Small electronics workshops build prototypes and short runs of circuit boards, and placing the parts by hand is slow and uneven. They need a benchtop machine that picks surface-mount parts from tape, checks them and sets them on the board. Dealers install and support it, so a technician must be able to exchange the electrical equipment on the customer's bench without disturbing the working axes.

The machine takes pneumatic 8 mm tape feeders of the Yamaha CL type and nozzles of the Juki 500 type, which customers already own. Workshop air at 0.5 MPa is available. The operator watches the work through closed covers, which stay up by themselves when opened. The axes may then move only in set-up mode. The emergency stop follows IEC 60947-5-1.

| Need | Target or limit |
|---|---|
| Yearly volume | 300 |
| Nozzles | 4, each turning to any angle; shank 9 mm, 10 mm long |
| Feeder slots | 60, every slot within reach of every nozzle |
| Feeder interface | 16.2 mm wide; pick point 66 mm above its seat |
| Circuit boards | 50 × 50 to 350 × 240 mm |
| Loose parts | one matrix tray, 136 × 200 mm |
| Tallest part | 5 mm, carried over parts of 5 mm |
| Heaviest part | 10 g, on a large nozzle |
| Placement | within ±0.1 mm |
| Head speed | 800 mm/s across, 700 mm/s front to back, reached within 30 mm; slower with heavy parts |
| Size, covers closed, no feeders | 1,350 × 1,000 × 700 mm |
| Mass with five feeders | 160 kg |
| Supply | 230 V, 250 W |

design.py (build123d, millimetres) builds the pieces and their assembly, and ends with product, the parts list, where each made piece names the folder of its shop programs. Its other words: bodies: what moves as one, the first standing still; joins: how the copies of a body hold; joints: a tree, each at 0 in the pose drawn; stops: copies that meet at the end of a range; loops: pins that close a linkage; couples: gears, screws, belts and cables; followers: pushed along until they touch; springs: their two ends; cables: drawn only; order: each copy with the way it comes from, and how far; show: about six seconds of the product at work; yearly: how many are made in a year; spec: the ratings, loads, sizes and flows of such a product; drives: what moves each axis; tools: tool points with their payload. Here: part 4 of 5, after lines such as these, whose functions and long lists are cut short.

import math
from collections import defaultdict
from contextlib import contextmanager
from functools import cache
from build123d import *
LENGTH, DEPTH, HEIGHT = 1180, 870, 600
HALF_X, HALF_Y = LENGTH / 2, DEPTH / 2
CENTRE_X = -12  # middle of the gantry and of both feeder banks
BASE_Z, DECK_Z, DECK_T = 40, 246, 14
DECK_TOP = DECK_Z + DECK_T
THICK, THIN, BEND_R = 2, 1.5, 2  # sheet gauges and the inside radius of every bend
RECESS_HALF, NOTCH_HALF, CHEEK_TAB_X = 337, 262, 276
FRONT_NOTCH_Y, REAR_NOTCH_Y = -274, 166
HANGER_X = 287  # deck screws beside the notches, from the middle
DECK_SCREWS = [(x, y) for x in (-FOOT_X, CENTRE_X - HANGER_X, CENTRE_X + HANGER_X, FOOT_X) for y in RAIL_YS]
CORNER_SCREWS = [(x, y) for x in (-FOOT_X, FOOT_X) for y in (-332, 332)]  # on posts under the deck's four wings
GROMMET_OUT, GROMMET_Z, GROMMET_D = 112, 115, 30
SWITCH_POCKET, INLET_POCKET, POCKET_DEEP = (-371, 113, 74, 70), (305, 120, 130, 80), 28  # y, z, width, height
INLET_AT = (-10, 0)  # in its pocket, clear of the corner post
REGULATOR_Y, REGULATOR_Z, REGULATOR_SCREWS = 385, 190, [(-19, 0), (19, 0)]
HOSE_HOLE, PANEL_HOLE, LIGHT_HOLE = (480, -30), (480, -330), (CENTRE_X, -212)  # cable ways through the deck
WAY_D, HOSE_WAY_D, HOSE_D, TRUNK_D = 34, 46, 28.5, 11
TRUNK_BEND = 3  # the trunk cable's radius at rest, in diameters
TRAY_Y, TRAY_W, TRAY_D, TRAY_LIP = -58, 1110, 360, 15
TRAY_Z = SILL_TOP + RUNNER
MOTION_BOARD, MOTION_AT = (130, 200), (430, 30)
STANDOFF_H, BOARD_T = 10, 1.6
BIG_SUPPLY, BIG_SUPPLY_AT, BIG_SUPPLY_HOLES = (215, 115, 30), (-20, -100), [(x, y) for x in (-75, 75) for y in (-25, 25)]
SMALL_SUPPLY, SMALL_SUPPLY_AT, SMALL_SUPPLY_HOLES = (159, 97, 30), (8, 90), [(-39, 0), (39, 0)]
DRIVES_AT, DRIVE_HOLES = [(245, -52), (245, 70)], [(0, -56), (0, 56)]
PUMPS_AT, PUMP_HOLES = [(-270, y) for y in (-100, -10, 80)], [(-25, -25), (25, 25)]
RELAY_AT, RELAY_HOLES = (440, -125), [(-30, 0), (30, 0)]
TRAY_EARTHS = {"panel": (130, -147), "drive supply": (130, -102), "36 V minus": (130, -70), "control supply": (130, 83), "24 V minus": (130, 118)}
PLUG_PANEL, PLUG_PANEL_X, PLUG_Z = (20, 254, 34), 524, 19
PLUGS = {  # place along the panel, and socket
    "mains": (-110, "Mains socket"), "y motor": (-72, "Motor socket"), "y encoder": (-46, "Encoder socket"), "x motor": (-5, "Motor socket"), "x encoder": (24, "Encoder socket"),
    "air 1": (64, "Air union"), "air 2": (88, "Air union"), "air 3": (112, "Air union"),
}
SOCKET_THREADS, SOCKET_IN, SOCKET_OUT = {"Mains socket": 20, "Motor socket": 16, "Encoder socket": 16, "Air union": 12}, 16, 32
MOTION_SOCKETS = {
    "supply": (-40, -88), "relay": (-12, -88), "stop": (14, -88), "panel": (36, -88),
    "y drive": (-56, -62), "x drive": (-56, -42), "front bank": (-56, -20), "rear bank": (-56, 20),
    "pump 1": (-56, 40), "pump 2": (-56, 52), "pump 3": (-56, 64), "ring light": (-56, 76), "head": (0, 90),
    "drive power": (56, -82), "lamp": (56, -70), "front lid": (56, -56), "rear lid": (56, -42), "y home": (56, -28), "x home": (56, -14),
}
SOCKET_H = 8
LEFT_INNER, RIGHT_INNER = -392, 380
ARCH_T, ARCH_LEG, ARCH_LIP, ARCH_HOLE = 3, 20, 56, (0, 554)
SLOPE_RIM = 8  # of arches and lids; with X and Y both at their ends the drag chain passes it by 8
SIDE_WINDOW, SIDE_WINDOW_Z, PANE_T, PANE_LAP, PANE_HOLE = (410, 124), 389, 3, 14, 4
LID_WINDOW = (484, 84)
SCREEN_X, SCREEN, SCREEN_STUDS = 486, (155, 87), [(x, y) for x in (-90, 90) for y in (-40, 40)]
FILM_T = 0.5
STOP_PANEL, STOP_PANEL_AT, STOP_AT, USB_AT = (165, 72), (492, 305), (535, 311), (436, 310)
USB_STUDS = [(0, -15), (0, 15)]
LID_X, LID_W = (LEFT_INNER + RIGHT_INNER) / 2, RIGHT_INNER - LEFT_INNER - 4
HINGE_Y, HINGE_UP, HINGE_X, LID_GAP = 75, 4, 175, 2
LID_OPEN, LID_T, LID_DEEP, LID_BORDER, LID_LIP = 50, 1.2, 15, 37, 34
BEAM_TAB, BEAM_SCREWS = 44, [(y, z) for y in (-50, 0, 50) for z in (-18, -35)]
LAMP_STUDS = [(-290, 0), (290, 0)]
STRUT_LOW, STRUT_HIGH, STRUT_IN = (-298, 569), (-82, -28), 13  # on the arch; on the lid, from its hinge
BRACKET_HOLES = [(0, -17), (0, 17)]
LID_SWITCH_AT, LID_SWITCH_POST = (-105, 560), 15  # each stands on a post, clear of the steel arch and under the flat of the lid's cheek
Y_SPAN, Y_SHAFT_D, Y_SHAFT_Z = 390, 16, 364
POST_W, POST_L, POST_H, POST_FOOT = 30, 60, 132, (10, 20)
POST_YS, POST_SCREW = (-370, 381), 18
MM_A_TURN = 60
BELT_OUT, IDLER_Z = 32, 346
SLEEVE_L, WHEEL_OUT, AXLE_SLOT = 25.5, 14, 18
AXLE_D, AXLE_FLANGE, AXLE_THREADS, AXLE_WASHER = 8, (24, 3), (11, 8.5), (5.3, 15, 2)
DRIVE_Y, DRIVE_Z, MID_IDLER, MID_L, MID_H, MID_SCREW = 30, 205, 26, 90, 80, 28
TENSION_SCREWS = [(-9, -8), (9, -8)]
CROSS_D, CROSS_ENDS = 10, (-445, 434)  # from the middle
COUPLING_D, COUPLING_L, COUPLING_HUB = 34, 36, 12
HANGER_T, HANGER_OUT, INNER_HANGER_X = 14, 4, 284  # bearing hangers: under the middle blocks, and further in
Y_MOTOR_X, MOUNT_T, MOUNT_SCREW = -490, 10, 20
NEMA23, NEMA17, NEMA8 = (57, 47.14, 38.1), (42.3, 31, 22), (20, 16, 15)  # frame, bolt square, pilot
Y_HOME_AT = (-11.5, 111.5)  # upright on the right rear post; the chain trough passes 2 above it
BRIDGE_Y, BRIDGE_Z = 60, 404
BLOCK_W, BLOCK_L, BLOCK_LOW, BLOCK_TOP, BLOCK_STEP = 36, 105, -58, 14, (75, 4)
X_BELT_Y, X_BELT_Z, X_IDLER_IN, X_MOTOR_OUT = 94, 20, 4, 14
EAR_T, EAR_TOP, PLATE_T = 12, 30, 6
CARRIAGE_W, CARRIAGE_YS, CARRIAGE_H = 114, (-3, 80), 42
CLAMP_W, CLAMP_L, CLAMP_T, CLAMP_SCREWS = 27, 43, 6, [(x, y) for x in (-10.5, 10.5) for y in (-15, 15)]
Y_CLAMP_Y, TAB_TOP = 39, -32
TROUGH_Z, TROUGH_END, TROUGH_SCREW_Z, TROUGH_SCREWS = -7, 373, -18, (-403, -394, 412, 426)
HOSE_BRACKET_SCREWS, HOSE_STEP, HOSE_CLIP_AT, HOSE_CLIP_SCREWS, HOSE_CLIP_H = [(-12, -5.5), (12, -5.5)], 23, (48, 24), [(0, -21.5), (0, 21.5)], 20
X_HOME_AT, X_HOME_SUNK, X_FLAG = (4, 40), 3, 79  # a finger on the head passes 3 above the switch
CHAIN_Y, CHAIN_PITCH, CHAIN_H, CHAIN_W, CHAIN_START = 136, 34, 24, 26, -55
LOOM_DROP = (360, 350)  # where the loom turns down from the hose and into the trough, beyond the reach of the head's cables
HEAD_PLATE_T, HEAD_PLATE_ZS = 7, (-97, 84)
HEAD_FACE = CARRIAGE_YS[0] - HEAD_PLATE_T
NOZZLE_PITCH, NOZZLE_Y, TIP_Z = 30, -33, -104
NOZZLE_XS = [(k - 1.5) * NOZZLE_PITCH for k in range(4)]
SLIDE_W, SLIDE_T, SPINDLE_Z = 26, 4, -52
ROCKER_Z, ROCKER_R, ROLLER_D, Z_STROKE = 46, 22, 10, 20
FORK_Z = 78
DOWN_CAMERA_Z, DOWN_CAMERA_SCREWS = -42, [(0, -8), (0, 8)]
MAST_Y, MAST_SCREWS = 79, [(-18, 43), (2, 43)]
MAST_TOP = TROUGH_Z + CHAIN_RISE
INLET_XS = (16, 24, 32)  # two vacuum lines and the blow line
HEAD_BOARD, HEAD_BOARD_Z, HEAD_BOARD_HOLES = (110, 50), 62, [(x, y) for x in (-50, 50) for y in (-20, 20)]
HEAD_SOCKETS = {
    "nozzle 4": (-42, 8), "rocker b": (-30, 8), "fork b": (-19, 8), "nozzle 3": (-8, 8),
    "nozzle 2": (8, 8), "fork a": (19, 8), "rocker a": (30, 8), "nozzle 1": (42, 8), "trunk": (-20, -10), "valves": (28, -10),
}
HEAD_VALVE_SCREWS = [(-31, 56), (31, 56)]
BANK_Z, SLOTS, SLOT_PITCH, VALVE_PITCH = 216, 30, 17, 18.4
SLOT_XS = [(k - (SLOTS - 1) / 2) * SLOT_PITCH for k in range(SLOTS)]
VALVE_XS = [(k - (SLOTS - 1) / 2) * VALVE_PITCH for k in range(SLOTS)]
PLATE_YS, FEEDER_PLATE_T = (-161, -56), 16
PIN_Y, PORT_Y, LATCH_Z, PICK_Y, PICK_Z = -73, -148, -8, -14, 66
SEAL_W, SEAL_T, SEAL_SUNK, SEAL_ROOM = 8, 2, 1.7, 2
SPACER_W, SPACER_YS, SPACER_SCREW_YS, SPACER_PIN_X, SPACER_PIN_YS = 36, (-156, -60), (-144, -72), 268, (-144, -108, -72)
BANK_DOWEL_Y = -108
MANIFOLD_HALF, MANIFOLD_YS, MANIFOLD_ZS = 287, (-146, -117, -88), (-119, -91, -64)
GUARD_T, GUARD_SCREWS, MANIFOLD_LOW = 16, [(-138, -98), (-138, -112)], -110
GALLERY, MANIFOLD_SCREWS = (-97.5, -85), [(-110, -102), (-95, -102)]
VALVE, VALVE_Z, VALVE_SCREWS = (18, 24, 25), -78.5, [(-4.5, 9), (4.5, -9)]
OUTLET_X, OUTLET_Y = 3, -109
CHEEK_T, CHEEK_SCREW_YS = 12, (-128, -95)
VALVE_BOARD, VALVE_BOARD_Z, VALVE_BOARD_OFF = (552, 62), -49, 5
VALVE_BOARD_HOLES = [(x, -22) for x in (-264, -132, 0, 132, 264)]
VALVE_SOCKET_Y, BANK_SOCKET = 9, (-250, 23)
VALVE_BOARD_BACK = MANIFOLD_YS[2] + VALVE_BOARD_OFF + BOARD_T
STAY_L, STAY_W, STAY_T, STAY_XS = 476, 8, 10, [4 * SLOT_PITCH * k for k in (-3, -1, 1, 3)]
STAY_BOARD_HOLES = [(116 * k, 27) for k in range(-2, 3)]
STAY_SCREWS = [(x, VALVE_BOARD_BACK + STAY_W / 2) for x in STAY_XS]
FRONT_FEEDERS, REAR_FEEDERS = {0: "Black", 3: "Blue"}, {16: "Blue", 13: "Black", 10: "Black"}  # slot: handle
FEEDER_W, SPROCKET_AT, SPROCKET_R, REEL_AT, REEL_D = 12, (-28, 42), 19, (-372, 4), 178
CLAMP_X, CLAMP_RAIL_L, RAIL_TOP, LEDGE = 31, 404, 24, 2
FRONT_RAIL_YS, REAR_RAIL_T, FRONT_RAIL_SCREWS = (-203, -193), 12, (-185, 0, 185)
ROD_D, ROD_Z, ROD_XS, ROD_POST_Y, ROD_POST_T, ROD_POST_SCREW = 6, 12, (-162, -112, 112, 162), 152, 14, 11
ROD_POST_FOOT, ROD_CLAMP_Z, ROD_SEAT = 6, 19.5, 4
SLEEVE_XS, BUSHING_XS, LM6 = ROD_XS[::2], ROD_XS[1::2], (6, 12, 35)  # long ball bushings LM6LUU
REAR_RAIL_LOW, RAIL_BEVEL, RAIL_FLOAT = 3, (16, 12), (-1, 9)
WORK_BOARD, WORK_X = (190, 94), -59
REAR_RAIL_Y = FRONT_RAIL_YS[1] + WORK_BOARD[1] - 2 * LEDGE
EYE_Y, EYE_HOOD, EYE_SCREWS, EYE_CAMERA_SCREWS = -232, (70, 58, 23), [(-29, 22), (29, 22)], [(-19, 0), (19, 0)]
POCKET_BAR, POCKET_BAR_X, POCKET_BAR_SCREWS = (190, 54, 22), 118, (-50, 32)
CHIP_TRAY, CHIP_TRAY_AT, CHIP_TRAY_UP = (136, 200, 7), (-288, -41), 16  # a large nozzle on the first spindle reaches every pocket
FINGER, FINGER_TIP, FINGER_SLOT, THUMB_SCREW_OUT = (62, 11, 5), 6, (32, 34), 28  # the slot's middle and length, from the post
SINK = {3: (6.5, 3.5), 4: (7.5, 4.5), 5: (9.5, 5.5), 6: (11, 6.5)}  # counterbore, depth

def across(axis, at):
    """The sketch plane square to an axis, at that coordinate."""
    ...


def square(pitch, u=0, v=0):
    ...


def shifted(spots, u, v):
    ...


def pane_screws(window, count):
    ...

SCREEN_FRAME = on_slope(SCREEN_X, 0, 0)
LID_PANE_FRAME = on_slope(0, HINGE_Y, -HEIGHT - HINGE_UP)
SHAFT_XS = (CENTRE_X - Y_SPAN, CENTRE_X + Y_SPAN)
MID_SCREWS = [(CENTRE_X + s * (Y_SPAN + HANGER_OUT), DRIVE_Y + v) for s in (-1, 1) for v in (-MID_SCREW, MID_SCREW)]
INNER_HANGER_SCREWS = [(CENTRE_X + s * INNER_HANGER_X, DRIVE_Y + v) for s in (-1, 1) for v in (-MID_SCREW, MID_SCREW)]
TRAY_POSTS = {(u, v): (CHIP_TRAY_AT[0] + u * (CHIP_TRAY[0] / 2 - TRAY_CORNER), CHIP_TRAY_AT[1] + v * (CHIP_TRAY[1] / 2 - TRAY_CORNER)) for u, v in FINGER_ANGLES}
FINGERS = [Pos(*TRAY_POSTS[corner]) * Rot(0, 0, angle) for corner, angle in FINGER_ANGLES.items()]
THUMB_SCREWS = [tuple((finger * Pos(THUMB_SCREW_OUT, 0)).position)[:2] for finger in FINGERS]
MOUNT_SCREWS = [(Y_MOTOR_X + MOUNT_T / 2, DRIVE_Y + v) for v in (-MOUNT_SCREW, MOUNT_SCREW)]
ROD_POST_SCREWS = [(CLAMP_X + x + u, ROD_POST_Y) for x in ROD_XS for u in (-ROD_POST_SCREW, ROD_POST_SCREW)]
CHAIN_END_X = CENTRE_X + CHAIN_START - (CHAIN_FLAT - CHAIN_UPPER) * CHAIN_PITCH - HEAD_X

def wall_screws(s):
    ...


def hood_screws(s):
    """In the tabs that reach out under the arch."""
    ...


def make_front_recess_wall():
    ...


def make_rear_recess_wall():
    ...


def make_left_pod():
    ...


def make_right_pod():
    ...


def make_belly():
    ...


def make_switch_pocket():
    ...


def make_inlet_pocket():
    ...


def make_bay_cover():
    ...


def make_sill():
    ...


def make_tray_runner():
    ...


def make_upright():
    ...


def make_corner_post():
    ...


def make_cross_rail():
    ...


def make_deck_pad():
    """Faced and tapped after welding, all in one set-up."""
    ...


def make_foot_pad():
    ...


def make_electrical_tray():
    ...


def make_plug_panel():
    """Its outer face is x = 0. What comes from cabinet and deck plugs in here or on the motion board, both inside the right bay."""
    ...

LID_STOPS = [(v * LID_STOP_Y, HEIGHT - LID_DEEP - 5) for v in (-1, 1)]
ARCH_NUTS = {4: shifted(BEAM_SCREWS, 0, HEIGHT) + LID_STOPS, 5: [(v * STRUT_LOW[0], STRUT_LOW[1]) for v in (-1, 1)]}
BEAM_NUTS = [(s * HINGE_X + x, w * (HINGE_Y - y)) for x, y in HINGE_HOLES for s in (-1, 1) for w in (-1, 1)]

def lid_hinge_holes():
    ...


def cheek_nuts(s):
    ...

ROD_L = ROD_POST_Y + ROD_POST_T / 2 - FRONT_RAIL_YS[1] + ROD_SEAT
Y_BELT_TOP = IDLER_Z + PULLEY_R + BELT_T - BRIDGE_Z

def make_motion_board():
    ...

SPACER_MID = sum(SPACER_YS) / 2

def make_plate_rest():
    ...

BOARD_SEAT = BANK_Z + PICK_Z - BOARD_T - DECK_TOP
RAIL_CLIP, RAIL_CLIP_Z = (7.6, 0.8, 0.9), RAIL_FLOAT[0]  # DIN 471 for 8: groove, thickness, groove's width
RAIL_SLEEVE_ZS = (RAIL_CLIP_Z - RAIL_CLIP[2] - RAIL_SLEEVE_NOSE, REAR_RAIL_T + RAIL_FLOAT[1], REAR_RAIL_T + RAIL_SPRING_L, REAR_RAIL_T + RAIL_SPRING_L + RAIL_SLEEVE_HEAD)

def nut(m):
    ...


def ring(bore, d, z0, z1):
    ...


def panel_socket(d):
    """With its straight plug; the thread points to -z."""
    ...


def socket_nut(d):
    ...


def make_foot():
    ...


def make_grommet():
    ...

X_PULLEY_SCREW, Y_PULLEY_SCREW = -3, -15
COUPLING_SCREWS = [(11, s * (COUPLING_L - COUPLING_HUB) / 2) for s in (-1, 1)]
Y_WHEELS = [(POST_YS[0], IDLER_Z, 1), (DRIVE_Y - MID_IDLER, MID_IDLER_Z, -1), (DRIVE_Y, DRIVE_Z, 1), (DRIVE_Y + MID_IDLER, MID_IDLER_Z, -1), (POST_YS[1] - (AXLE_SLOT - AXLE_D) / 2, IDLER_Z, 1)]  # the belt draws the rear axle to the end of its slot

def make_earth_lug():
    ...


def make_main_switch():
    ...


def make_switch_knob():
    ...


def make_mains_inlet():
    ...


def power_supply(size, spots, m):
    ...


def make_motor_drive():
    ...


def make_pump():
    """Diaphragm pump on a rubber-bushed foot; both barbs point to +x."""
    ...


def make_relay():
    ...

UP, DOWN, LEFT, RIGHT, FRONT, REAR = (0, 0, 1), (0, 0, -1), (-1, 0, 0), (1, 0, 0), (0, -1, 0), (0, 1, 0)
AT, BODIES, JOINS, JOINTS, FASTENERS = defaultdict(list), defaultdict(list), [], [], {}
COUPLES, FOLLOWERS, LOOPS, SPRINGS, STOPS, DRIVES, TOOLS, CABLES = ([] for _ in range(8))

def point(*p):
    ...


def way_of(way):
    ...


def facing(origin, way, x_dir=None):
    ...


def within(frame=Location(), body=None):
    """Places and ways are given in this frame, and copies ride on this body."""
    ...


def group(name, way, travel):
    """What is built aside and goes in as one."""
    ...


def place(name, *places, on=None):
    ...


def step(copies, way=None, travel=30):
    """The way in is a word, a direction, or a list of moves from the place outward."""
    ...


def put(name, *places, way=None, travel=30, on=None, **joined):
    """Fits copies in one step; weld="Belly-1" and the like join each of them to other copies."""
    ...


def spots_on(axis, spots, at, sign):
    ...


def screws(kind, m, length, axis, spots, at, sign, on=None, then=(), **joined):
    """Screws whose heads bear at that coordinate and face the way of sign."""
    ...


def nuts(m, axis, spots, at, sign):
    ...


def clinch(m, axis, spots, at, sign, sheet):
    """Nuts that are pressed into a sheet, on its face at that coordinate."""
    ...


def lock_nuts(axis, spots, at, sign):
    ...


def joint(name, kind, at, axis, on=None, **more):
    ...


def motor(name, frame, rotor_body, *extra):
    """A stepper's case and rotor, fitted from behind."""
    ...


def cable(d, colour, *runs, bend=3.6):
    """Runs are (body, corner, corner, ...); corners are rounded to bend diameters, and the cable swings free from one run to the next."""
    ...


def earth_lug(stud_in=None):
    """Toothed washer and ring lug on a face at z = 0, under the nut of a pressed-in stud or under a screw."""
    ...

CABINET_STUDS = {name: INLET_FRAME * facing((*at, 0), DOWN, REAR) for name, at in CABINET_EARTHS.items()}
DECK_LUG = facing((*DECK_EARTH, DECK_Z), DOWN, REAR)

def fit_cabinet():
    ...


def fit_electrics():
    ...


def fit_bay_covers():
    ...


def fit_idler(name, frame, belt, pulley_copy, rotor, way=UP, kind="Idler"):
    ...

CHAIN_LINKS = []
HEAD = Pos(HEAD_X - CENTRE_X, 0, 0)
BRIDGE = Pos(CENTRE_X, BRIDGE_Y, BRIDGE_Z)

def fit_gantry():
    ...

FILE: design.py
def fit_y_drive():
    for s, x in zip((-1, 1), SHAFT_XS):
        put("Middle block", Pos(x, DRIVE_Y, DECK_TOP) * Rot(0, 0, 90 - 90 * s), way=(s, 0, 0), travel=40)
    line = lambda x, s=1: facing((CENTRE_X + x, DRIVE_Y, DRIVE_Z), (s, 0, 0), DOWN)
    wheels = {}
    with group("cross shaft", DOWN, 60):
        put("Cross shaft", line(CROSS_ENDS[0]), on="y pulley")
        for s in (-1, 1):
            for x in (INNER_HANGER_X, Y_SPAN + HANGER_OUT):  # a pair of bearings bears each pulley's overhung load
                put("Bearing hanger", Pos(CENTRE_X + s * x, DRIVE_Y, DRIVE_Z) * Rot(0, 0, 90 - 90 * s), way=(s, 0, 0), travel=180)
                seat = line(s * (x + HANGER_T / 2 - 8), s)
                step(place("Shaft bearing inner ring", seat, on="y pulley") + place("Shaft bearing outer ring", seat), (s, 0, 0), 180)
                if x == INNER_HANGER_X:
                    with within(seat * Pos(0, 0, 8), "y pulley"):
                        put("Shaft collar", Location(), way=UP, travel=180)
                        screws("Set screw", 5, 5, "X", [(0, 5)], CROSS_D / 2 + 5, 1)
            wheels[s] = put("Y pulley", line(s * (Y_SPAN + BELT_OUT), s), way=(s, 0, 0), travel=70, on="y pulley")
            screws("Set screw", 4, 5, "Z", [(CENTRE_X + s * (Y_SPAN + BELT_OUT + Y_PULLEY_SCREW), DRIVE_Y)], DRIVE_Z - 9.5, -1, on="y pulley")
    screws("Cap screw", 6, 40, "Z", MID_SCREWS, DECK_Z - 15, -1)
    screws("Cap screw", 6, 25, "Z", INNER_HANGER_SCREWS, DECK_Z - 15, -1)
    middle = CROSS_ENDS[0] + COUPLING_HUB - COUPLING_L / 2
    coupling = put("Coupling", line(middle), way=LEFT, on="y pulley", clamp="Cross shaft-1")
    with group("y motor", LEFT, 30):
        put("Y motor mount", Pos(Y_MOTOR_X, DRIVE_Y, DRIVE_Z))
        case, rotor = motor("Y motor", line(Y_MOTOR_X - CENTRE_X), "y pulley")
        screws("Cap screw", 4, 12, "X", square(NEMA23[1], DRIVE_Y, DRIVE_Z), Y_MOTOR_X - 5, -1)
    screws("Cap screw", 5, 16, "Z", MOUNT_SCREWS, DECK_TOP - SINK[5][1], 1)
    with within(line(middle), "y pulley"):
        screws("Cap screw", 4, 12, "Y", COUPLING_SCREWS, 4, 1)
    JOINS.append([coupling, rotor, "clamp"])
    joint("y pulley", "hinge", (CENTRE_X, DRIVE_Y, DRIVE_Z), RIGHT)
    for (s, side), x in zip(((-1, "left"), (1, "right")), SHAFT_XS):
        idlers = [w[:2] for w in Y_WHEELS if w[1] > DECK_TOP]
        inside, foot = x - s * POST_W / 2, x + s * (BELT_OUT - WHEEL_OUT)
        put("Idler axle", *[facing((x + s * POST_W / 2, *at), (s, 0, 0), UP) for at in idlers[::3]], way=(s, 0, 0), travel=40)
        put("Axle washer", *spots_on("X", idlers[::3], inside, -s)[0], way=(-s, 0, 0))
        screws("Cap screw", 5, 10, "X", idlers[::3], inside - s * AXLE_WASHER[2], -s)
        for k, (at, kind) in enumerate(zip(idlers, ("Idler", "Back idler", "Back idler", "Idler"))):
            fit_idler(f"{side} idler {k + 1}", facing((foot, *at), (s, 0, 0)), f"Y belt-{1 + (s > 0)}", wheels[s], "y pulley", kind=kind)
        screws("Cap screw", 5, 65, "X", idlers[1:3], inside, -s)
        lock_nuts("X", idlers[1:3], foot + s * SLEEVE_L, s)
        screws("Cap screw", 5, 35, "X", idlers[::3], foot + s * SLEEVE_L, s)
        belt = put("Y belt", Pos(x + s * BELT_OUT, 0, 0), way="wound")
        with within(Pos(x, POST_YS[0] - POST_L / 2, IDLER_Z) * Plane.XZ.location):
            put("Tension plate", Location(), way=UP)
            screws("Button screw", 4, 10, "Z", TENSION_SCREWS, ARCH_T, 1)
            put("Tension screw", Pos(0, 0, ARCH_T), way=UP, travel=45)  # a flat spanner reaches it behind the hood
        with within(Pos(x + s * BELT_OUT, BRIDGE_Y + Y_CLAMP_Y, BRIDGE_Z), "bridge"):
            clamp = put("Belt clamp", Pos(0, 0, Y_BELT_TOP - CLAMP_T), way=[(0, 0, -3), (s * 30, 0, 0)])
            screws("Cap screw", 3, 20, "Z", CLAMP_SCREWS, TAB_TOP, 1)
    COUPLES.append({"follows": "y pulley", "drive": "bridge", "ratio": -360 / MM_A_TURN, "between": [wheels[1], clamp], "belt": belt})
    DRIVES.append({"joint": "bridge", "by": [case, rotor], "rated": 125, "peak": 200, "speed": 700})


def fit_board_clamp():
    with within(Pos(CLAMP_X, 0, DECK_TOP)):
        front = put("Front rail", Pos(0, FRONT_RAIL_YS[0], 0), way=UP)
        screws("Cap screw", 4, 20, "Z", [(x, sum(FRONT_RAIL_YS) / 2) for x in FRONT_RAIL_SCREWS], -DECK_T, -1)
        posts = put("Rod post", *[Pos(x, ROD_POST_Y, 0) * Rot(0, 0, 180 * (x in SLEEVE_XS)) for x in ROD_XS], way=UP)
        screws("Cap screw", 3, 14, "Z", shifted(ROD_POST_SCREWS, -CLAMP_X, 0), ROD_POST_FOOT, 1)
        sleeves = []
        with within(Pos(0, REAR_RAIL_Y, 0), "board rail"), group("board rail", UP, 30):
            rail = put("Rear rail", Location())
            put("Rail bushing", *spots_on("Y", [(x, ROD_Z) for x in BUSHING_XS], 0, 1)[0], way=REAR, glue=rail)
            for x, body in zip(SLEEVE_XS, ("rail setting", "right sleeve")):
                with within(facing((x, 0, ROD_Z), REAR, UP), body):
                    with group(body, UP, 30):
                        sleeve_copy = put("Rail sleeve", Location())
                        spring = put("Rail spring", Pos(0, 0, REAR_RAIL_T), way=DOWN, travel=70)
                    clip = put("Rail clip", Pos(0, 0, RAIL_CLIP_Z - RAIL_CLIP[1]), way=DOWN)
                    SPRINGS.append({"copy": spring, "from": ["board rail", point(0, 0, REAR_RAIL_T)], "to": [body, point(0, 0, RAIL_SLEEVE_ZS[2])]})
                    sleeves.append((sleeve_copy, clip))
        seat = FRONT_RAIL_YS[1] - ROD_SEAT
        rods = put("Clamp rod", *[facing((x, seat, ROD_Z), REAR) for x in ROD_XS], way=REAR, travel=ROD_L)
        screws("Cap screw", 3, 8, "Y", [(x, ROD_Z) for x in ROD_XS], FRONT_RAIL_YS[0] + SINK[3][1], -1)
        for x, rod, post in zip(ROD_XS, rods, posts):
            s = -1 if x in SLEEVE_XS else 1
            screws("Cap screw", 3, 10, "X", [(ROD_POST_Y, ROD_CLAMP_Z)], x + s * (7 - SINK[3][1]), s, then=[(s * 3, 0, 0), (0, 0, 30)])
            JOINS.append([post, rod, "clamp"])
        lock_y = REAR_RAIL_Y + sum(RAIL_SLEEVE_ZS[2:]) / 2
        locks = [put("Rail screw", Pos(x, lock_y, ROD_Z + ROD_D / 2 + 10), way=UP, on=body) for x, body in zip(SLEEVE_XS, ("rail setting", "right sleeve"))]
        # The sleeves are set once for a size of board; to change a board, a finger pushes the rail back against the springs
        ends = [FRONT_RAIL_YS[1] - REAR_RAIL_Y - RAIL_SLEEVE_ZS[0], ROD_POST_Y - ROD_POST_T / 2 - REAR_RAIL_Y - RAIL_SLEEVE_ZS[3]]
        joint("rail setting", "slide", (SLEEVE_XS[0], lock_y, ROD_Z), REAR, range=ends, holds_by=[locks[0], rods[0]])
        joint("board rail", "slide", (BUSHING_XS[0], REAR_RAIL_Y, ROD_Z), REAR, on="rail setting", range=list(RAIL_FLOAT))
        joint("right sleeve", "slide", (SLEEVE_XS[1], lock_y, ROD_Z), REAR, on="board rail", range=[-v for v in RAIL_FLOAT[::-1]], holds_by=[locks[1], rods[2]])
        STOPS.extend({"joint": "rail setting", "at": end, "between": [sleeves[0][0], other]} for end, other in zip(ends, (front, posts[0])))
        for name, sign, (sleeve_copy, clip) in zip(("board rail", "right sleeve"), (1, -1), sleeves):
            STOPS.extend({"joint": name, "at": sign * end, "between": [rail, other]} for end, other in zip(RAIL_FLOAT, (clip, sleeve_copy)))
    with within(Pos(POCKET_BAR_X, FRONT_RAIL_YS[0] - POCKET_BAR[1] / 2, DECK_TOP)):
        put("Pocket bar", Location(), way=UP)
        screws("Cap screw", 5, 55, "Y", [(x, ROD_Z) for x in POCKET_BAR_SCREWS], 6 - POCKET_BAR[1] / 2, -1)
    with within(Pos(CENTRE_X, EYE_Y, DECK_TOP)):
        hood_copy = put("Camera hood", Location(), way=UP)
        screws("Cap screw", 4, 20, "Z", EYE_SCREWS, -DECK_T, -1)
        put("Ring light", Location(), way=UP, glue=hood_copy)
        put("Up camera", Pos(0, 0, -DECK_T), way=DOWN)
        screws("Cap screw", 3, 10, "Z", EYE_CAMERA_SCREWS, -DECK_T - 3, -1)
    with within(Pos(0, 0, DECK_TOP)):
        with group("tray fingers", UP, 30):
            put("Tray finger", *FINGERS)
            put("Tray post", *[Pos(*at, FINGER[2]) * Rot(0, 0, math.degrees(math.atan2(-v, -u)) - 45) for (u, v), at in TRAY_POSTS.items()], way=UP)
            screws("Cap screw", 3, 8, "Z", TRAY_POSTS.values(), SINK[3][1], -1)
        put("Thumb screw", *[Pos(*at, FINGER[2]) for at in THUMB_SCREWS], way=UP)


BANKS = {"front": Pos(CENTRE_X, FRONT_NOTCH_Y, BANK_Z), "rear": Pos(CENTRE_X, REAR_NOTCH_Y, BANK_Z) * Rot(0, 0, 180)}


def fit_deck():
    with group("deck", UP, 120):
        put("Deck", Pos(0, 0, DECK_Z))
        put("Deck grommet", Pos(*PANEL_HOLE, DECK_Z), way=UP)
        put("Hose grommet", Pos(*HOSE_HOLE, DECK_Z), way=UP)
        with within(DECK_LUG):
            earth_lug()
        fit_board_clamp()
        for bank in BANKS.values():
            with within(bank):
                put("Plate spacer", Pos(NOTCH_HALF, SPACER_MID, 0), Pos(-NOTCH_HALF, SPACER_MID, 0) * Rot(0, 0, 180), way=DOWN)
                screws("Cap screw", 3, 16, "Z", [(s * SPACER_PIN_X, y) for s in (-1, 1) for y in SPACER_PIN_YS], DECK_TOP - BANK_Z - SINK[3][1], 1)
        fit_gantry()
        fit_y_drive()
    screws("Cap screw", 6, 16, "Z", DECK_SCREWS + CORNER_SCREWS, DECK_TOP - SINK[6][1], 1)


ELBOWS = [Pos(x + OUTLET_X, OUTLET_Y, MANIFOLD_ZS[2]) * Rot(0, 0, math.degrees(math.atan2(slot - x - OUTLET_X, OUTLET_Y - PORT_Y))) for x, slot in zip(VALVE_XS, SLOT_XS)]


def fit_bank(name):
    face = MANIFOLD_YS[1]
    with group(f"{name} bank", FRONT, 280):
        plate = put("Feeder plate", Location())
        put("Port seal", Pos(0, PORT_Y, -SEAL_SUNK), way=UP, glue=plate)
        put("Port fitting", *[facing((x, PORT_Y, -FEEDER_PLATE_T), DOWN) for x in SLOT_XS], way=DOWN)
        put("Bank cheek", *[Pos(s * (MANIFOLD_HALF + CHEEK_T / 2), 0, 0) for s in (-1, 1)], way=DOWN)
        screws("Cap screw", 5, 20, "Z", [(s * (MANIFOLD_HALF + CHEEK_T / 2), y) for s in (-1, 1) for y in CHEEK_SCREW_YS], -SINK[5][1], 1)
        with group(f"{name} manifold", DOWN, 110):
            put("Manifold", Location())
            put("Valve elbow", *ELBOWS, way=UP)
            put("Feeder valve", *[Pos(x, face, VALVE_Z) for x in VALVE_XS], way=FRONT)
            screws("Pan screw", 3, 30, "Y", [p for x in VALVE_XS for p in shifted(VALVE_SCREWS, x, VALVE_Z)], face - VALVE[1], -1)
            spots = shifted(VALVE_BOARD_HOLES, 0, VALVE_BOARD_Z)
            put("Board spacer", *spots_on("Y", spots, MANIFOLD_YS[2], 1)[0], way=REAR)
            put("Valve board", Pos(0, VALVE_BOARD_BACK, VALVE_BOARD_Z) * Plane.XZ.location, way=REAR)
            screws("Pan screw", 3, 12, "Y", spots, VALVE_BOARD_BACK, 1)
            put("Board stay", Location(), way=REAR)
            screws("Pan screw", 3, 8, "Y", shifted(STAY_BOARD_HOLES, 0, VALVE_BOARD_Z), VALVE_BOARD_BACK - BOARD_T, -1)
        screws("Cap screw", 3, 16, "Z", STAY_SCREWS, -FEEDER_PLATE_T - STAY_T, -1)
        put("Valve guard", Location(), way=DOWN)
        for s, part in ((1, "Air fitting"), (-1, "Air plug")):
            screws("Cap screw", 5, 20, "X", MANIFOLD_SCREWS + GUARD_SCREWS, s * (MANIFOLD_HALF + CHEEK_T), s)
            put(part, facing((s * MANIFOLD_HALF, *GALLERY), (s, 0, 0)), way=(s, 0, 0))
    put("Bank dowel", *[Pos(s * HANGER_X, BANK_DOWEL_Y, DECK_TOP - BANK_Z - 55) for s in (-1, 1)], way=UP, travel=60, press="Deck-1")
    screws("Cap screw", 6, 50, "Z", [(s * HANGER_X, y) for s in (-1, 1) for y in SPACER_SCREW_YS], DECK_TOP - BANK_Z - SINK[6][1], 1)


def fit_pane(name, window, count, sheet=THIN):
    """Behind a sheet whose outer face is z = 0."""
    put(name, Pos(0, 0, -sheet - PANE_T), way=DOWN, travel=6)
    screws("Button screw", 3, 8, "Z", pane_screws(window, count), 0, 1)
    nuts(3, "Z", pane_screws(window, count), -sheet - PANE_T, -1)


def fit_controls(hood_copy):
    with within(SCREEN_FRAME):
        screws("Stud", 3, 10, "Z", SCREEN_STUDS, 0, -1, press=hood_copy)
        put("Touch panel", Location(), way=[(0, 0, -150), (-300, 0, 0)])
        nuts(3, "Z", SCREEN_STUDS, -THIN - 2, -1)
        put("Screen overlay", Location(), way=UP, glue=hood_copy)
    with within(across("Y", -HALF_Y).location):
        screws("Stud", 3, 10, "Z", shifted(USB_STUDS, *USB_AT), 0, -1, press=hood_copy)
        put("USB socket", Pos(*USB_AT), way=DOWN)
        nuts(3, "Z", shifted(USB_STUDS, *USB_AT), -THIN - 3, -1)
        put("Stop overlay", Pos(*STOP_PANEL_AT), way=UP, glue=hood_copy)
        put("Stop legend", Pos(*STOP_AT, FILM_T), way=UP)
        put("Stop button", Pos(*STOP_AT, FILM_T + 1), way=UP)
        put("Stop contact", Pos(*STOP_AT, -THIN), way=DOWN)


def fit_housing(s, side, inner):
    wall = Pos(s * HALF_X, 0, 0) * Rot(0, 0, 90 + 90 * s)
    with group(f"{side.lower()} housing", UP, 300):
        shell = put(f"{side} hood", Location())
        put("Side wall", wall, way=(s, 0, 0), weld=shell)
        with group(f"{side.lower()} arch", (-s, 0, 0), 30):
            arch = put("Arch", Pos(inner + s * ARCH_T / 2, 0, 0), weld=shell)
            for m, spots in ARCH_NUTS.items():
                clinch(m, "X", spots, inner + s * ARCH_T, s, arch)
        with within(wall * facing((0, 0, SIDE_WINDOW_Z), LEFT, FRONT)):
            fit_pane("Side pane", SIDE_WINDOW, 3)
        if s > 0:
            fit_controls(shell)
    screws("Cap screw", 5, 10, "Z", wall_screws(s) + hood_screws(s), DECK_TOP + THIN, 1, then=[(0, 0, HEIGHT - DECK_TOP)])
    put("Roof plug", *[Pos(*at, HEIGHT) for at in wall_screws(s)], way=UP)
    put("Lid stop", *[facing((inner, *at), (-s, 0, 0)) for at in LID_STOPS], way=(-s, 0, 0))
    if s > 0:
        spots = [(v * LID_SWITCH_AT[0], LID_SWITCH_AT[1]) for v in (-1, 1)]
        put("Lid switch post", *[facing((inner, *p), LEFT, UP) for p in spots], way=LEFT)
        put("Proximity switch", *[facing((inner - LID_SWITCH_POST, *p), LEFT, UP) for p in spots], way=LEFT)
        screws("Cap screw", 3, 12, "X", spots, inner - LID_SWITCH_POST - 7, -1)

def fit_lid(name, turn, rest):
    lid, opened = f"{name} lid", Rot(-LID_OPEN, 0, 0)
    with within(Pos(LID_X, 0, HEIGHT + HINGE_UP) * Rot(0, 0, turn) * Pos(0, -HINGE_Y, 0)):
        for x in (-HINGE_X, HINGE_X):
            step(place("Fixed hinge leaf", Pos(x, 0, 0)) + place("Moving hinge leaf", opened * Pos(x, 0, 0) * Rot(0, 0, 180), on=lid), UP)
        screws("Button screw", 4, 6, "Z", [(x, -y) for x, y in lid_hinge_holes()], 2 - HINGE_UP, 1)
        with within(opened, lid):
            with group(lid, FRONT, 30):
                skin = put("Lid skin", Location())
                clinch(4, "Z", lid_hinge_holes(), -HINGE_UP - LID_T, -1, skin)
                cheeks = []
                for s, side in ((-1, "Left"), (1, "Right")):
                    with group(f"{name} {side.lower()} cheek", (s, 0, 0), 45):
                        cheeks.append(put(f"{side} lid cheek", Location(), weld=skin))
                        clinch(4, "Z", cheek_nuts(s), THICK - HINGE_UP - LID_DEEP, 1, cheeks[-1])
                put("Lid rail", Location(), way=DOWN, weld=[skin, *cheeks])
                with within(LID_PANE_FRAME):
                    for s, cheek in zip((-1, 1), cheeks):
                        put("Lid border", Pos(s * (LID_W - LID_BORDER - THICK) / 2, 0, -SLOPE_RIM), way=[(-s * 45, 0, 0), (0, 0, -300)], weld=cheek)
                    fit_pane("Lid pane", LID_WINDOW, 4, LID_T)
            screws("Button screw", 4, 6, "Z", lid_hinge_holes(), 2 - HINGE_UP, 1)
        for s, side in ((-1, "left"), (1, "right")):
            x, tube_body, rod_body = s * (LID_W / 2 + LID_GAP - STRUT_IN), f"{name} {side} strut", f"{name} {side} piston"
            low, high = Vector(x, STRUT_LOW[0] + HINGE_Y, STRUT_LOW[1] - HEIGHT - HINGE_UP), (opened * Pos(x, *STRUT_HIGH)).position
            bracket = opened * Pos(x, *STRUT_HIGH) * Rot(0, 0, 90 - 90 * s)
            _, tube, rod, _ = step(place("Ball stud", facing(low, (s, 0, 0))) + place("Strut tube", facing(low, high - low, RIGHT), on=tube_body)
                                   + place("Strut rod", facing(high, high - low, RIGHT), on=rod_body) + place("Strut bracket", bracket, on=lid), [(-s * 60, 0, 0), (0, 0, -60)])
            with within(bracket, lid):
                screws("Button screw", 4, 8, "Z", shifted(BRACKET_HOLES, -10, 0), -STRUT_HIGH[1] - HINGE_UP - LID_DEEP - 2.5, -1)
            joint(tube_body, "hinge", low, RIGHT)
            joint(rod_body, "slide", low, (high - low).normalized(), on=tube_body, range=[-32, 0])
            LOOPS.append({"between": [rod_body, lid], "at": point(*high), "axis": way_of(RIGHT)})
        # The struts hold it open with 15 N m against 6, and shut past their dead centre. The hinges brake it with 4 N m when it closes,
        # so that it falls only from 18 degrees, with 1.3 J, onto soft pins
        joint(lid, "hinge", (HINGE_X, 0, 0), RIGHT, range=[0, LID_OPEN], holds_by=[tube, rod])
        STOPS.append({"joint": lid, "at": LID_OPEN, "between": [cheeks[0], rest]})


def fit_beam():
    with within(Pos(LID_X, 0, HEIGHT)):
        with group("beam", UP, 50):
            beam = put("Top beam", Location())
            clinch(4, "Z", BEAM_NUTS, -THICK, -1, beam)
            screws("Stud", 3, 8, "Z", LAMP_STUDS, 0, -1, press=beam)
            put("Work lamp", Pos(0, 0, -THICK), way=DOWN, travel=50)
            nuts(3, "Z", LAMP_STUDS, -THICK - 3, -1)
        for s in (-1, 1):
            screws("Button screw", 4, 8, "X", BEAM_SCREWS, s * (LID_W / 2 + LID_GAP - THICK), -s, then=[(0, 0, -30), (-s * 30, 0, 0), (0, -200, 0)])


FEEDERS = []


def fit_feeder(slot, colour):
    name, here = f"feeder {len(FEEDERS) + 1}", Location()
    with within(Pos(SLOT_XS[slot], 0, 0)):
        with group(name, UP, 12):
            body, sprocket, *_ = step(place("Feeder", here) + place("Feeder sprocket", facing((0, *SPROCKET_AT), RIGHT), on=name) + place(f"{colour} feeder handle", here) + place("Reel holder", here))
            put("Reel", facing((0, *REEL_AT), RIGHT, REAR), way=(0, -0.915, 0.403), travel=200)  # it turns on its pin as the tape is drawn
            put("Reel pin", Pos(0, *REEL_AT), way=RIGHT)
        put("Feeder latch", Pos(0, 0, LATCH_Z), way=[(0, -60, 0), (0, 0, -100)])  # the handle's toggle drives it home
        joint(name, "hinge", (0, *SPROCKET_AT), LEFT)
        FEEDERS.append(name)
        cable(1.5, "white plastic", ("frame", (0, REEL_AT[0], REEL_AT[1] + 67), (0, -330, REEL_AT[1] + 67), (0, -290, 52), (0, -262, 52)))  # the tape
    DRIVES.append({"joint": name, "by": [body, sprocket], "rated": 0.4, "peak": 0.6, "speed": 120})  # an air cylinder and ratchet: 12 degrees a pulse, one way only


REGULATOR = facing((CENTRE_X + RECESS_HALF, REGULATOR_Y, REGULATOR_Z), LEFT, FRONT)

fit_cabinet()
fit_electrics()
fit_deck()
for bank_name, bank_frame in BANKS.items():
    with within(bank_frame):
        fit_bank(bank_name)
with within(REGULATOR):
    put("Filter regulator", Location(), way=UP)
    screws("Button screw", 4, 6, "Z", REGULATOR_SCREWS, 2, 1, then=[(0, 0, 60)])
fit_housing(-1, "Left", LEFT_INNER)
fit_housing(1, "Right", RIGHT_INNER)
fit_bay_covers()
fit_beam()
fit_lid("front", 0, "Lid stop-2")
fit_lid("rear", 180, "Lid stop-3")
for bank_frame, fitted in zip(BANKS.values(), (FRONT_FEEDERS, REAR_FEEDERS)):
    with within(bank_frame):
        for slot_number, handle in fitted.items():
            fit_feeder(slot_number, handle)
put("Chip tray", Pos(*CHIP_TRAY_AT, DECK_TOP + CHIP_TRAY_UP), way=UP, travel=10, rests=[f"Tray post-{k + 1}" for k in range(len(TRAY_POSTS))])
with within(Pos(WORK_X, FRONT_RAIL_YS[1] - LEDGE + WORK_BOARD[1] / 2, DECK_TOP + BOARD_SEAT)):
    put("Work board", Location(), way=UP, travel=10, on="work board")
    joint("work board", "slide", (0, 0, 0), UP, range=[0, 12], loose=True, after={"board rail": RAIL_FLOAT[1]})


# ======== Cables and tubes

DARK, RED, BLUE, BROWN, EARTH, GREY = "black rubber", "#d0201a plastic", "#1f7fd6 plastic", "#6b3a1c plastic", "#7db52a plastic", "#77797c plastic"
ORANGE, MILKY = "#f2501e plastic", "#d9dad4 plastic"
AIR_LINES = (BLUE, BLUE, RED)
TRAY_TOP = TRAY_Z + THIN


def on_tray(at, dx, dy, height):
    return (at[0] + dx, TRAY_Y + at[1] + dy, TRAY_TOP + height)


def socket(name):
    return on_tray(MOTION_AT, *MOTION_SOCKETS[name], STANDOFF_H - THIN + BOARD_T + SOCKET_H)


def big_supply(k):
    """Terminals from the front: live, neutral, earth, minus, plus."""
    return on_tray(BIG_SUPPLY_AT, BIG_SUPPLY[0] / 2 - 7, 20 * k - 40, 16)


def small_supply(k):
    return on_tray(SMALL_SUPPLY_AT, SMALL_SUPPLY[0] / 2 - 7, 18 * k - 36, 16)


def drive(axis, k):
    """Terminals from the front: supply, signals, motor, encoder."""
    return on_tray(DRIVES_AT[axis == "x"], 42, 24 * k - 36, 22)


def relay(u, v):
    return on_tray(RELAY_AT, 16 * u, 9 * v, 50)


def plug(name, inside=False):
    """The top of a plug on the drawer's panel, or of its socket behind the panel."""
    y, kind = PLUGS[name]
    return on_tray((PLUG_PANEL_X, y), 5 - SOCKET_IN if inside else SOCKET_OUT - 8, 0, PLUG_Z + SOCKET_THREADS[kind] / 2)


def tray_earth(name):
    return on_tray(TRAY_EARTHS[name], 13, 0, 5.5)


def drop(terminal, z, *via):
    """Corners that run at height z past the via spots, and down onto a terminal."""
    return [(x, y, z) for x, y in (*via, terminal[:2])] + [terminal]


def wire(d, colour, *corners):
    cable(d, colour, ("frame", *corners))


def jumper(d, colour, a, b, z, *via):
    wire(d, colour, a, *drop(b, z, a[:2], *via))


def panel_port(x):
    """Corners from the deck's hole up to a socket on the back of the touch panel."""
    ends = [tuple((SCREEN_FRAME * Pos(x, -25, z)).position) for z in (-60, -26)]
    return [(PANEL_HOLE[0] + x / 4, PANEL_HOLE[1] + 6, 380), *ends]


def wire_mains():
    """Double-insulated cores. They run above the bay and along the drawer's front lip, 10 or more from every other cable."""
    face, wall = HALF_X - THICK - POCKET_DEEP, HALF_X - 12
    (iy, iz), (sy, sz) = shifted([INLET_AT], *INLET_POCKET[:2])[0], SWITCH_POCKET[:2]
    (ox, oy, oz), (ix, _, _), lip = plug("mains"), plug("mains", True), TRAY_Y - TRAY_D / 2 + 10
    for k, (colour, v) in enumerate(((BROWN, -1), (BLUE, 1))):
        x, a, b, high, low = 494 + 2 * v, iy + 7 * v, sy - 9 * v, 228 + 2 * v, 200 + 2 * v
        wire(3, colour, (face - 24, a, iz + 2), (x, a, iz + 2), (x, a, high), (wall, a, high), (wall, b, high), (x, b, high), (x, b, iz + 2), (face - 42, b, iz + 2))
        x, y = x - 14, oy + 4 * v
        wire(3, colour, (face - 42, b, sz - 10), (x, b, sz - 10), (x, b, low), (wall, b, low), *drop((ox, y, oz), low, (wall, b), (wall, y))[1:])
        x, (tx, ty, _) = ix - 22 + 2 * v, big_supply(k)
        wire(3, colour, (ix, y, oz), (ix, y, 136), (x, y, 136), (x, y, 104 + 2 * v), (x, lip, 104 + 2 * v), (tx + 24, lip, 104 + 2 * v), *drop(big_supply(k), 132 + 2 * v, (tx + 24, lip), (tx + 24, ty)))
        jumper(3, colour, big_supply(k), small_supply(k), 137 + 4 * k, (tx - 34, ty), (tx - 34, small_supply(k)[1]))
    lugs = {name: tuple((frame * Pos(13, 0, 4)).position) for name, frame in (CABINET_STUDS | {"under deck": DECK_LUG}).items()}
    (_, y, z), deck = lugs["inlet"], lugs["under deck"]
    wire(3, EARTH, (face - 24, iy, iz + 8), (face - 50, iy, iz + 8), (face - 50, y, z), lugs["inlet"])
    _, y, z = lugs["tray"]
    wire(3, EARTH, lugs["tray"], (530, y, z), (530, y - 30, z), (wall, y - 30, z), *drop((ox - 5, oy, oz), 210, (wall, y - 30), (wall, oy)))
    x, y = ix - 22, lip + 5
    wire(3, EARTH, (ix, oy, oz), (ix, oy, 141), (x, oy, 141), (x, oy, 110), (x, y, 110), (170, y, 110), *drop(tray_earth("panel"), 124, (170, y), (170, tray_earth("panel")[1])))
    _, y, z = lugs["deck"]
    wire(3, EARTH, lugs["deck"], (deck[0], y, z), (deck[0], deck[1], z), deck)
    for name, terminal in (("drive supply", big_supply(2)), ("36 V minus", big_supply(3)), ("control supply", small_supply(2)), ("24 V minus", small_supply(3))):
        jumper(3, EARTH, tray_earth(name), terminal, 124)


def wire_tray():
    jumper(3, RED, big_supply(4), relay(-1, -1), 160, (150, big_supply(4)[1]), (150, -192))
    jumper(3, GREY, relay(-1, 1), socket("drive power"), 160)
    for axis, z in (("y", 156), ("x", 164)):
        jumper(3, RED, relay(-1, 1), drive(axis, 0), z, (310, -174))
        jumper(3, DARK, big_supply(3), drive(axis, 0), z - 14, (150, big_supply(3)[1]))
        for d, k, name in ((5, 2, "motor"), (4, 3, "encoder")):
            end = plug(f"{axis} {name}", True)
            jumper(d, DARK, drive(axis, k), end, 131 + 5 * k, (335, end[1]))
        jumper(4, GREY, socket(f"{axis} drive"), drive(axis, 1), 133)
    jumper(3, RED, small_supply(4), socket("supply"), 145, (320, 68), (320, -116))
    jumper(3, DARK, small_supply(3), socket("supply"), 141, (316, 50), (316, -116))
    jumper(5, GREY, socket("relay"), relay(1, 0), 165)
    for k, at in enumerate(PUMPS_AT):
        jumper(3, DARK, on_tray(at, -48, 0, 42), socket(f"pump {k + 1}"), 169, (at[0] - 48, 100 + 4 * k), (345 - 4 * k, 100 + 4 * k), (345 - 4 * k, socket(f"pump {k + 1}")[1]))
    for k, at in enumerate(PUMPS_AT):
        (x, y, z), end, lane = on_tray(at, 46, 10 if k < 2 else -10, 44), plug(f"air {k + 1}", True), 80 + 5 * k
        wire(4, AIR_LINES[k], (x, y, z), (x + 30 - 5 * k, y, z), (x + 30 - 5 * k, lane, z), (420, lane, z), *drop(end, 152 - 5 * k, (470, lane), (end[0], lane)))


def wire_deck():
    """These leads are tied under the deck, above the drawer's way."""
    for d, x, up, name in ((5, -55, 0, "y motor"), (4, -85, 9.5, "y encoder")):
        (x, y, z), lane = (Y_MOTOR_X + x, DRIVE_Y, DRIVE_Z - NEMA23[0] / 2 + up), plug(name)[1]
        wire(d, DARK, (x, y, z), (x, y, 150), (x, lane, 150), *drop(plug(name), 200, (x, lane)))
    wire(2.5, DARK, (*LIGHT_HOLE, DECK_TOP), *drop(socket("ring light"), 184, LIGHT_HOLE, (350, LIGHT_HOLE[1]), (350, socket("ring light")[1])))
    camera, x, y = (CENTRE_X + 14, EYE_Y, DECK_Z - 20), PANEL_HOLE[0] + 5, PANEL_HOLE[1] + 6
    wire(4, DARK, camera, (40, EYE_Y, camera[2]), (40, EYE_Y, 180), (x, EYE_Y, 180), (x, y, 180), *panel_port(20))


def wire_housing():
    hx, hy = PANEL_HOLE

    def down(name, u, v, z):
        return drop(socket(name), z, (hx + u, hy + v), (socket(name)[0], -215))

    wire(5, GREY, *panel_port(-24)[::-1], *down("panel", -6, 6, 150))
    usb = (USB_AT[0], 30 - HALF_Y, USB_AT[1])
    wire(4, DARK, usb, (usb[0], hy, usb[2]), (usb[0], hy, 400), *panel_port(usb[0] - SCREEN_X)[1:])
    contact = (STOP_AT[0], THIN + 44 - HALF_Y, STOP_AT[1])
    wire(4, RED, contact, (contact[0], hy - 3, contact[2]), (hx + 10, hy - 3, contact[2]), *down("stop", 10, -3, 156))
    lip = HEIGHT - ARCH_LIP - 4
    tails = {"lamp": [(LID_X + 282, 6, HEIGHT - 8), (RIGHT_INNER - 12, 6, HEIGHT - 8)]}
    tails |= {name: [(RIGHT_INNER - LID_SWITCH_POST - 3.5, v * LID_SWITCH_AT[0], LID_SWITCH_AT[1] - 8)] for name, v in (("front lid", 1), ("rear lid", -1))}
    for k, (name, tail) in enumerate(tails.items()):
        (x, y, _), wall, u = tail[-1], 552 + 4 * k, 4 * k - 4
        wire(3, DARK, *tail, (x, y, lip), (wall, y, lip), (wall, -280, lip), (wall, -280, 340), (hx + u, hy - 10, 340), *down(name, u, -10, 160 + 4 * k))
    x, y, z = SHAFT_XS[1] - POST_W / 2 - 3.5, POST_YS[1] + Y_HOME_AT[0], DECK_TOP + Y_HOME_AT[1] - 8
    wire(3, DARK, (x, y, z), (x, y - 12, z - 10), (x, y - 12, 284), (x, 335, 284), (445, 335, 275), (445, hy - 3, 275), (hx - 10, hy - 3, 275), *down("y home", -10, -3, 174))


def wire_banks():
    for name, bank in BANKS.items():
        with within(bank):
            for x, slot, elbow in zip(VALVE_XS, SLOT_XS, ELBOWS):
                mouth = tuple((elbow * Pos(0, -10, 9)).position)
                wire(4, ORANGE, (slot, PORT_Y, -FEEDER_PLATE_T - 10), (slot, PORT_Y, mouth[2]), mouth)
                u, z = x + (slot - x) / 3 + (7 if x > 100 else -6) * (abs(x) < 300), VALVE_BOARD_Z + VALVE_SOCKET_Y
                for colour, dx in ((RED, -1), (DARK, 1)):
                    wire(1.5, colour, (u + dx, -120, VALVE_Z + VALVE[2] / 2), (u + dx, -120, z), (x + dx, -102, z), (x + dx, MANIFOLD_YS[2] + VALVE_BOARD_OFF - 6, z))
            x, z, bend = BANK_SOCKET[0], VALVE_BOARD_Z + BANK_SOCKET[1], 20 - RECESS_HALF
            way_out = (-GROMMET_OUT + 6, GROMMET_Z - BANK_Z - 3)
            corners = [point(*p) for p in ((x, VALVE_BOARD_BACK + SOCKET_H, z), (x, -50, z), (bend, -50, z), (bend, -50, way_out[1]), (bend, *way_out), (-RECESS_HALF - 30, *way_out))]
        x, _, z = corners[-1]
        lane = -262 if name == "front" else 148
        end = socket(f"{name} bank")
        via = [(340, lane), (340, end[1])] if name == "front" else []
        wire(5, GREY, *corners, (x, lane, z), (x, lane, 178), *drop(end, 178, *via))
    wall, rear, front = CENTRE_X + RECESS_HALF, REAR_NOTCH_Y + GROMMET_OUT, FRONT_NOTCH_Y - GROMMET_OUT
    for (name, bank), u in zip(BANKS.items(), (1, -1)):
        outlet, y, z = tuple((REGULATOR * Pos(32, -25, 21 - 3.2 * u)).position), rear + 4, GROMMET_Z + 4 * u
        x, v, w = tuple((bank * Pos(MANIFOLD_HALF + 12, *GALLERY)).position)
        side, hole = (wall + 45, front + 3) if u > 0 else (CENTRE_X - RECESS_HALF - 45, rear - 3)
        across_belly = [] if u > 0 else [(wall + 60, y, z), (wall + 60, 154, z), (wall + 60, 154, 173), (side, 154, 173), (side, hole, 173)]
        wire(6, MILKY, outlet, (outlet[0], y, outlet[2]), (outlet[0], y, z), *(across_belly or [(side + 30, y, z), (side + 30, 190, 178), (side + 30, -220, 178), (side + 30, hole, GROMMET_Z + 3)]),
             (side, hole, GROMMET_Z + 3), (x + u * 34, hole, GROMMET_Z + 3), (x + u * 10, v, w), (x, v, w))


HOSE_MOUTH = (Y_SPAN + X_MOTOR_OUT + 21, BLOCK_L + PLATE_T / 2 + HOSE_CLIP_AT[1], X_BELT_Z + 29 + HOSE_STEP + THICK + HOSE_CLIP_H)


def on_bridge(*corners):
    return ("bridge", *[tuple((BRIDGE * Pos(*c)).position) for c in corners])


def on_head(body, *corners):
    return (body, *[tuple((BRIDGE * HEAD * Pos(*c)).position) for c in corners])


def through_hose(u, v, before, after):
    """From the cabinet up the corrugated hose to the bridge, u and v off the hose's middle."""
    (hx, hy), (mx, my, mz) = HOSE_HOLE, HOSE_MOUTH
    rise = [(x, y, z) for x, y, z in before[:-1]] + [(hx + v, hy + u, before[-1])] if before else [(hx, hy, DECK_Z - 15)]
    return ("frame", *rise, (hx + v, hy + u, DECK_TOP + 5)), on_bridge((mx + 40, my + u, mz + v), (mx, my + u, mz + v), *after)


def through_chain(u, v):
    """Two points, 1 apart, in each link of the drag chain but the last."""
    return [(body, *[tuple((frame * Pos(CHAIN_PITCH / 2 + dx, u, v)).position) for dx in (0, 1)]) for body, frame in CHAIN_LINKS[:-1]]


def head_socket(name):
    u, v = HEAD_SOCKETS[name]
    return (-u, MAST_Y + 8 + BOARD_T + 6, HEAD_BOARD_Z + v)


def wire_bridge():
    mx, my, mz = HOSE_MOUTH
    cable(HOSE_D, DARK, *through_hose(0, 0, [], []))

    def start(terminal, z):
        return [terminal, (*terminal[:2], z), z]

    x, top = Y_SPAN + X_MOTOR_OUT - 14, X_BELT_Z + NEMA23[0] / 2
    cable(5, DARK, *through_hose(7.5, 2, start(plug("x motor"), 176), [(x + 25, my + 7.5, mz + 2), (x, 163, mz + 2), (x, 163, top)]))
    cable(4, DARK, *through_hose(4.8, 7, start(plug("x encoder"), 182), [(x + 8, my + 4.8, mz + 7), (x + 8, 178, mz + 7), (x + 8, 178, top - 9.5)]))
    x, y, z = Y_SPAN + X_HOME_AT[0] + 8, X_HOME_AT[1], BLOCK_TOP - X_HOME_SUNK + 3.5
    cable(3, DARK, *through_hose(2.5, 2.5, [socket("x home"), 160], [(x + 12, my + 2.5, mz + 2.5), (x + 12, y, mz + 2.5), (x + 12, y, z), (x, y, z)]))
    end, level = CHAIN_END_X + CHAIN_PITCH, MAST_TOP + CHAIN_H / 2

    def to_head(d, colour, hose, chain, before, after, **how):
        (u, v), y, z = chain, CHAIN_Y + chain[0], TROUGH_Z + CHAIN_H / 2 - chain[1]
        trough = [(LOOM_DROP[0] - v, my + hose[0], mz + hose[1]), (LOOM_DROP[1] - v, y, z), (CHAIN_START + CHAIN_PITCH + 10, y, z)]
        cable(d, colour, *through_hose(*hose, before, trough), *through_chain(u, v), on_head("head", (CHAIN_END_X + 10, y, level + v), *[[p if p is not None else q for p, q in zip(c, (end, y, level + v))] for c in after]), **how)

    x, (_, sy, sz) = end + TRUNK_BEND * TRUNK_D, head_socket("trunk")
    to_head(TRUNK_D, DARK, (0, -5.6), (0, -3), start(socket("head"), 165), [(x, None, None), (x, CHAIN_Y - 11, sz), (x, sy, sz)], bend=TRUNK_BEND)
    # The camera's lead runs down the corner between head plate and carriage, away from the X belt
    x, y, z, corner = 48, MAST_Y - 11, HEAD_PLATE_ZS[1] - 8, (CARRIAGE_W / 2 + 3, CARRIAGE_YS[0] + 2.5)
    camera = [(x, None, None), (x, y, None), (x, y, z), (*corner, z), (*corner, DOWN_CAMERA_Z), (40, 15, DOWN_CAMERA_Z), (15, 15, DOWN_CAMERA_Z)]
    to_head(4, DARK, (-2, 2.5), (-6.9, 0.9), [*panel_port(0)[::-1], (PANEL_HOLE[0], PANEL_HOLE[1] + 6, 180), 180], camera)
    for k, (hose, x, colour) in enumerate(zip(((-7.6, 2), (-4.5, 7), (0, 8.5)), INLET_XS, AIR_LINES)):
        to_head(4, colour, hose, (5 * k - 5, 5), start(plug(f"air {k + 1}"), 188 + 5 * k), [(x, None, None), (x, MAST_Y - 6, None), (x, MAST_Y - 6, HEAD_VALVE_SCREWS[0][1] + 14)])


def wire_head():
    over = HEAD_PLATE_ZS[1] + 7.5

    def to_board(name, x):
        u, y, z = head_socket(name)
        beside_mast = u if abs(u + 8) > 21 else -31 if u < 0 else 15
        return [(x, 36, over), (beside_mast, 62, over), (beside_mast, MAST_Y + 5, over), (u, y + 14, over), (u, y + 14, z), (u, y, z)]

    for name, x in (("a", -NOZZLE_PITCH), ("b", NOZZLE_PITCH)):
        cable(2.5, DARK, on_head("head", (x, 28, ROCKER_Z + NEMA17[0] / 2), (x, 28, over), *to_board(f"rocker {name}", x)[1:]))
        cable(2, DARK, on_head("head", (x - x / 20, HEAD_FACE - 1.5, FORK_Z + 4), (x - x / 20, HEAD_FACE - 1.5, over), *to_board(f"fork {name}", x * 0.8)))
    for k, x in enumerate(NOZZLE_XS):
        out, top = math.copysign(7.5, x - math.copysign(NOZZLE_PITCH, x)), SPINDLE_Z + 30
        rise = lambda u: [(u, NOZZLE_Y, 62), (u, NOZZLE_Y, 76), (u, HEAD_FACE - 3, over)]
        cable(2.5, DARK, on_head(f"z{k + 1}", (x + out, NOZZLE_Y - 6, top), (x + out, NOZZLE_Y - 6, top + 8)), on_head("head", *rise(x + out), *to_board(f"nozzle {k + 1}", x + out)))
        barb = (x * 0.4, MAST_Y - 18, HEAD_VALVE_SCREWS[0][1] + 27)
        cable(3, BLUE, on_head(f"z{k + 1}", (x, NOZZLE_Y, top + 15), (x, NOZZLE_Y, top + 19), (x - out, NOZZLE_Y - 6, top + 34)),
              on_head("head", *rise(x - out), (x - out, 10, over), (barb[0], 36, over), (barb[0], barb[1], over + 3.5), barb))
    u, y, z = head_socket("valves")
    side = (-35, MAST_Y - 6, HEAD_VALVE_SCREWS[0][1] - 6)
    cable(3, DARK, on_head("head", side, (-59.5, *side[1:]), (-59.5, y + 13, side[2]), (u, y + 13, z), (u, y, z)))


wire_mains()
wire_tray()
wire_deck()
wire_housing()
wire_banks()
wire_bridge()
wire_head()


def copies(name, piece):
    return [where * piece for where in AT[name]]


if __name__ == "__main__":
    assembly = Compound(children=[
        *copies("Belly", make_belly()),  # Belly
        *copies("Left pod", make_left_pod()),  # Left pod
        *copies("Front recess wall", make_front_recess_wall()),  # Front recess wall
        *copies("Rear recess wall", make_rear_recess_wall()),  # Rear recess wall
        *copies("Right pod", make_right_pod()),  # Right pod
        *copies("Switch pocket", make_switch_pocket()),  # Switch pocket
        *copies("Inlet pocket", make_inlet_pocket()),  # Inlet pocket
        *copies("Foot pad", make_foot_pad()),  # Foot pad
        *copies("Sill", make_sill()),  # Sill
        *copies("Upright", make_upright()),  # Upright
        *copies("Corner post", make_corner_post()),  # Corner post
        *copies("Tray runner", make_tray_runner()),  # Tray runner
        *copies("Deck pad", make_deck_pad()),  # Deck pad
        *copies("Cross rail", make_cross_rail()),  # Cross rail
        *copies("Foot", make_foot()),  # Foot
        *copies("Foot nut", nut(10)),  # Foot nut
        *copies("Grommet", make_grommet()),  # Grommet
        *copies("Plate rest", make_plate_rest()),  # Plate rest
        *copies("Main switch", make_main_switch()),  # Main switch
        *copies("Main switch knob", make_switch_knob()),  # Main switch knob
        *copies("Lock washer", ring(4.3, 8, 0, 0.5)),  # Lock washer
        *copies("Earth lug", make_earth_lug()),  # Earth lug
        *copies("Mains inlet", make_mains_inlet()),  # Mains inlet
        *copies("Electrical tray", make_electrical_tray()),  # Electrical tray
        *copies("Plug panel", make_plug_panel()),  # Plug panel
        *copies("Mains socket", panel_socket(SOCKET_THREADS["Mains socket"])),  # Mains socket
        *copies("Mains socket nut", socket_nut(SOCKET_THREADS["Mains socket"])),  # Mains socket nut
        *copies("Motor socket", panel_socket(SOCKET_THREADS["Motor socket"])),  # Motor socket
        *copies("Motor socket nut", socket_nut(SOCKET_THREADS["Motor socket"])),  # Motor socket nut
        *copies("Encoder socket", panel_socket(SOCKET_THREADS["Encoder socket"])),  # Encoder socket
        *copies("Encoder socket nut", socket_nut(SOCKET_THREADS["Encoder socket"])),  # Encoder socket nut
        *copies("Air union", panel_socket(SOCKET_THREADS["Air union"])),  # Air union
        *copies("Air union nut", socket_nut(SOCKET_THREADS["Air union"])),  # Air union nut
        *copies("Motion board", make_motion_board()),  # Motion board
        *copies("Drive supply", power_supply(BIG_SUPPLY, BIG_SUPPLY_HOLES, 4)),  # Drive supply
        *copies("Supply washer", ring(4.3, 9, 0, 0.8)),  # Supply washer
        *copies("Control supply", power_supply(SMALL_SUPPLY, SMALL_SUPPLY_HOLES, 3)),  # Control supply
        *copies("Motor drive", make_motor_drive()),  # Motor drive
        *copies("Pump", make_pump()),  # Pump
        *copies("Stop relay", make_relay()),  # Stop relay
        *copies("Bay cover", make_bay_cover()),  # Bay cover
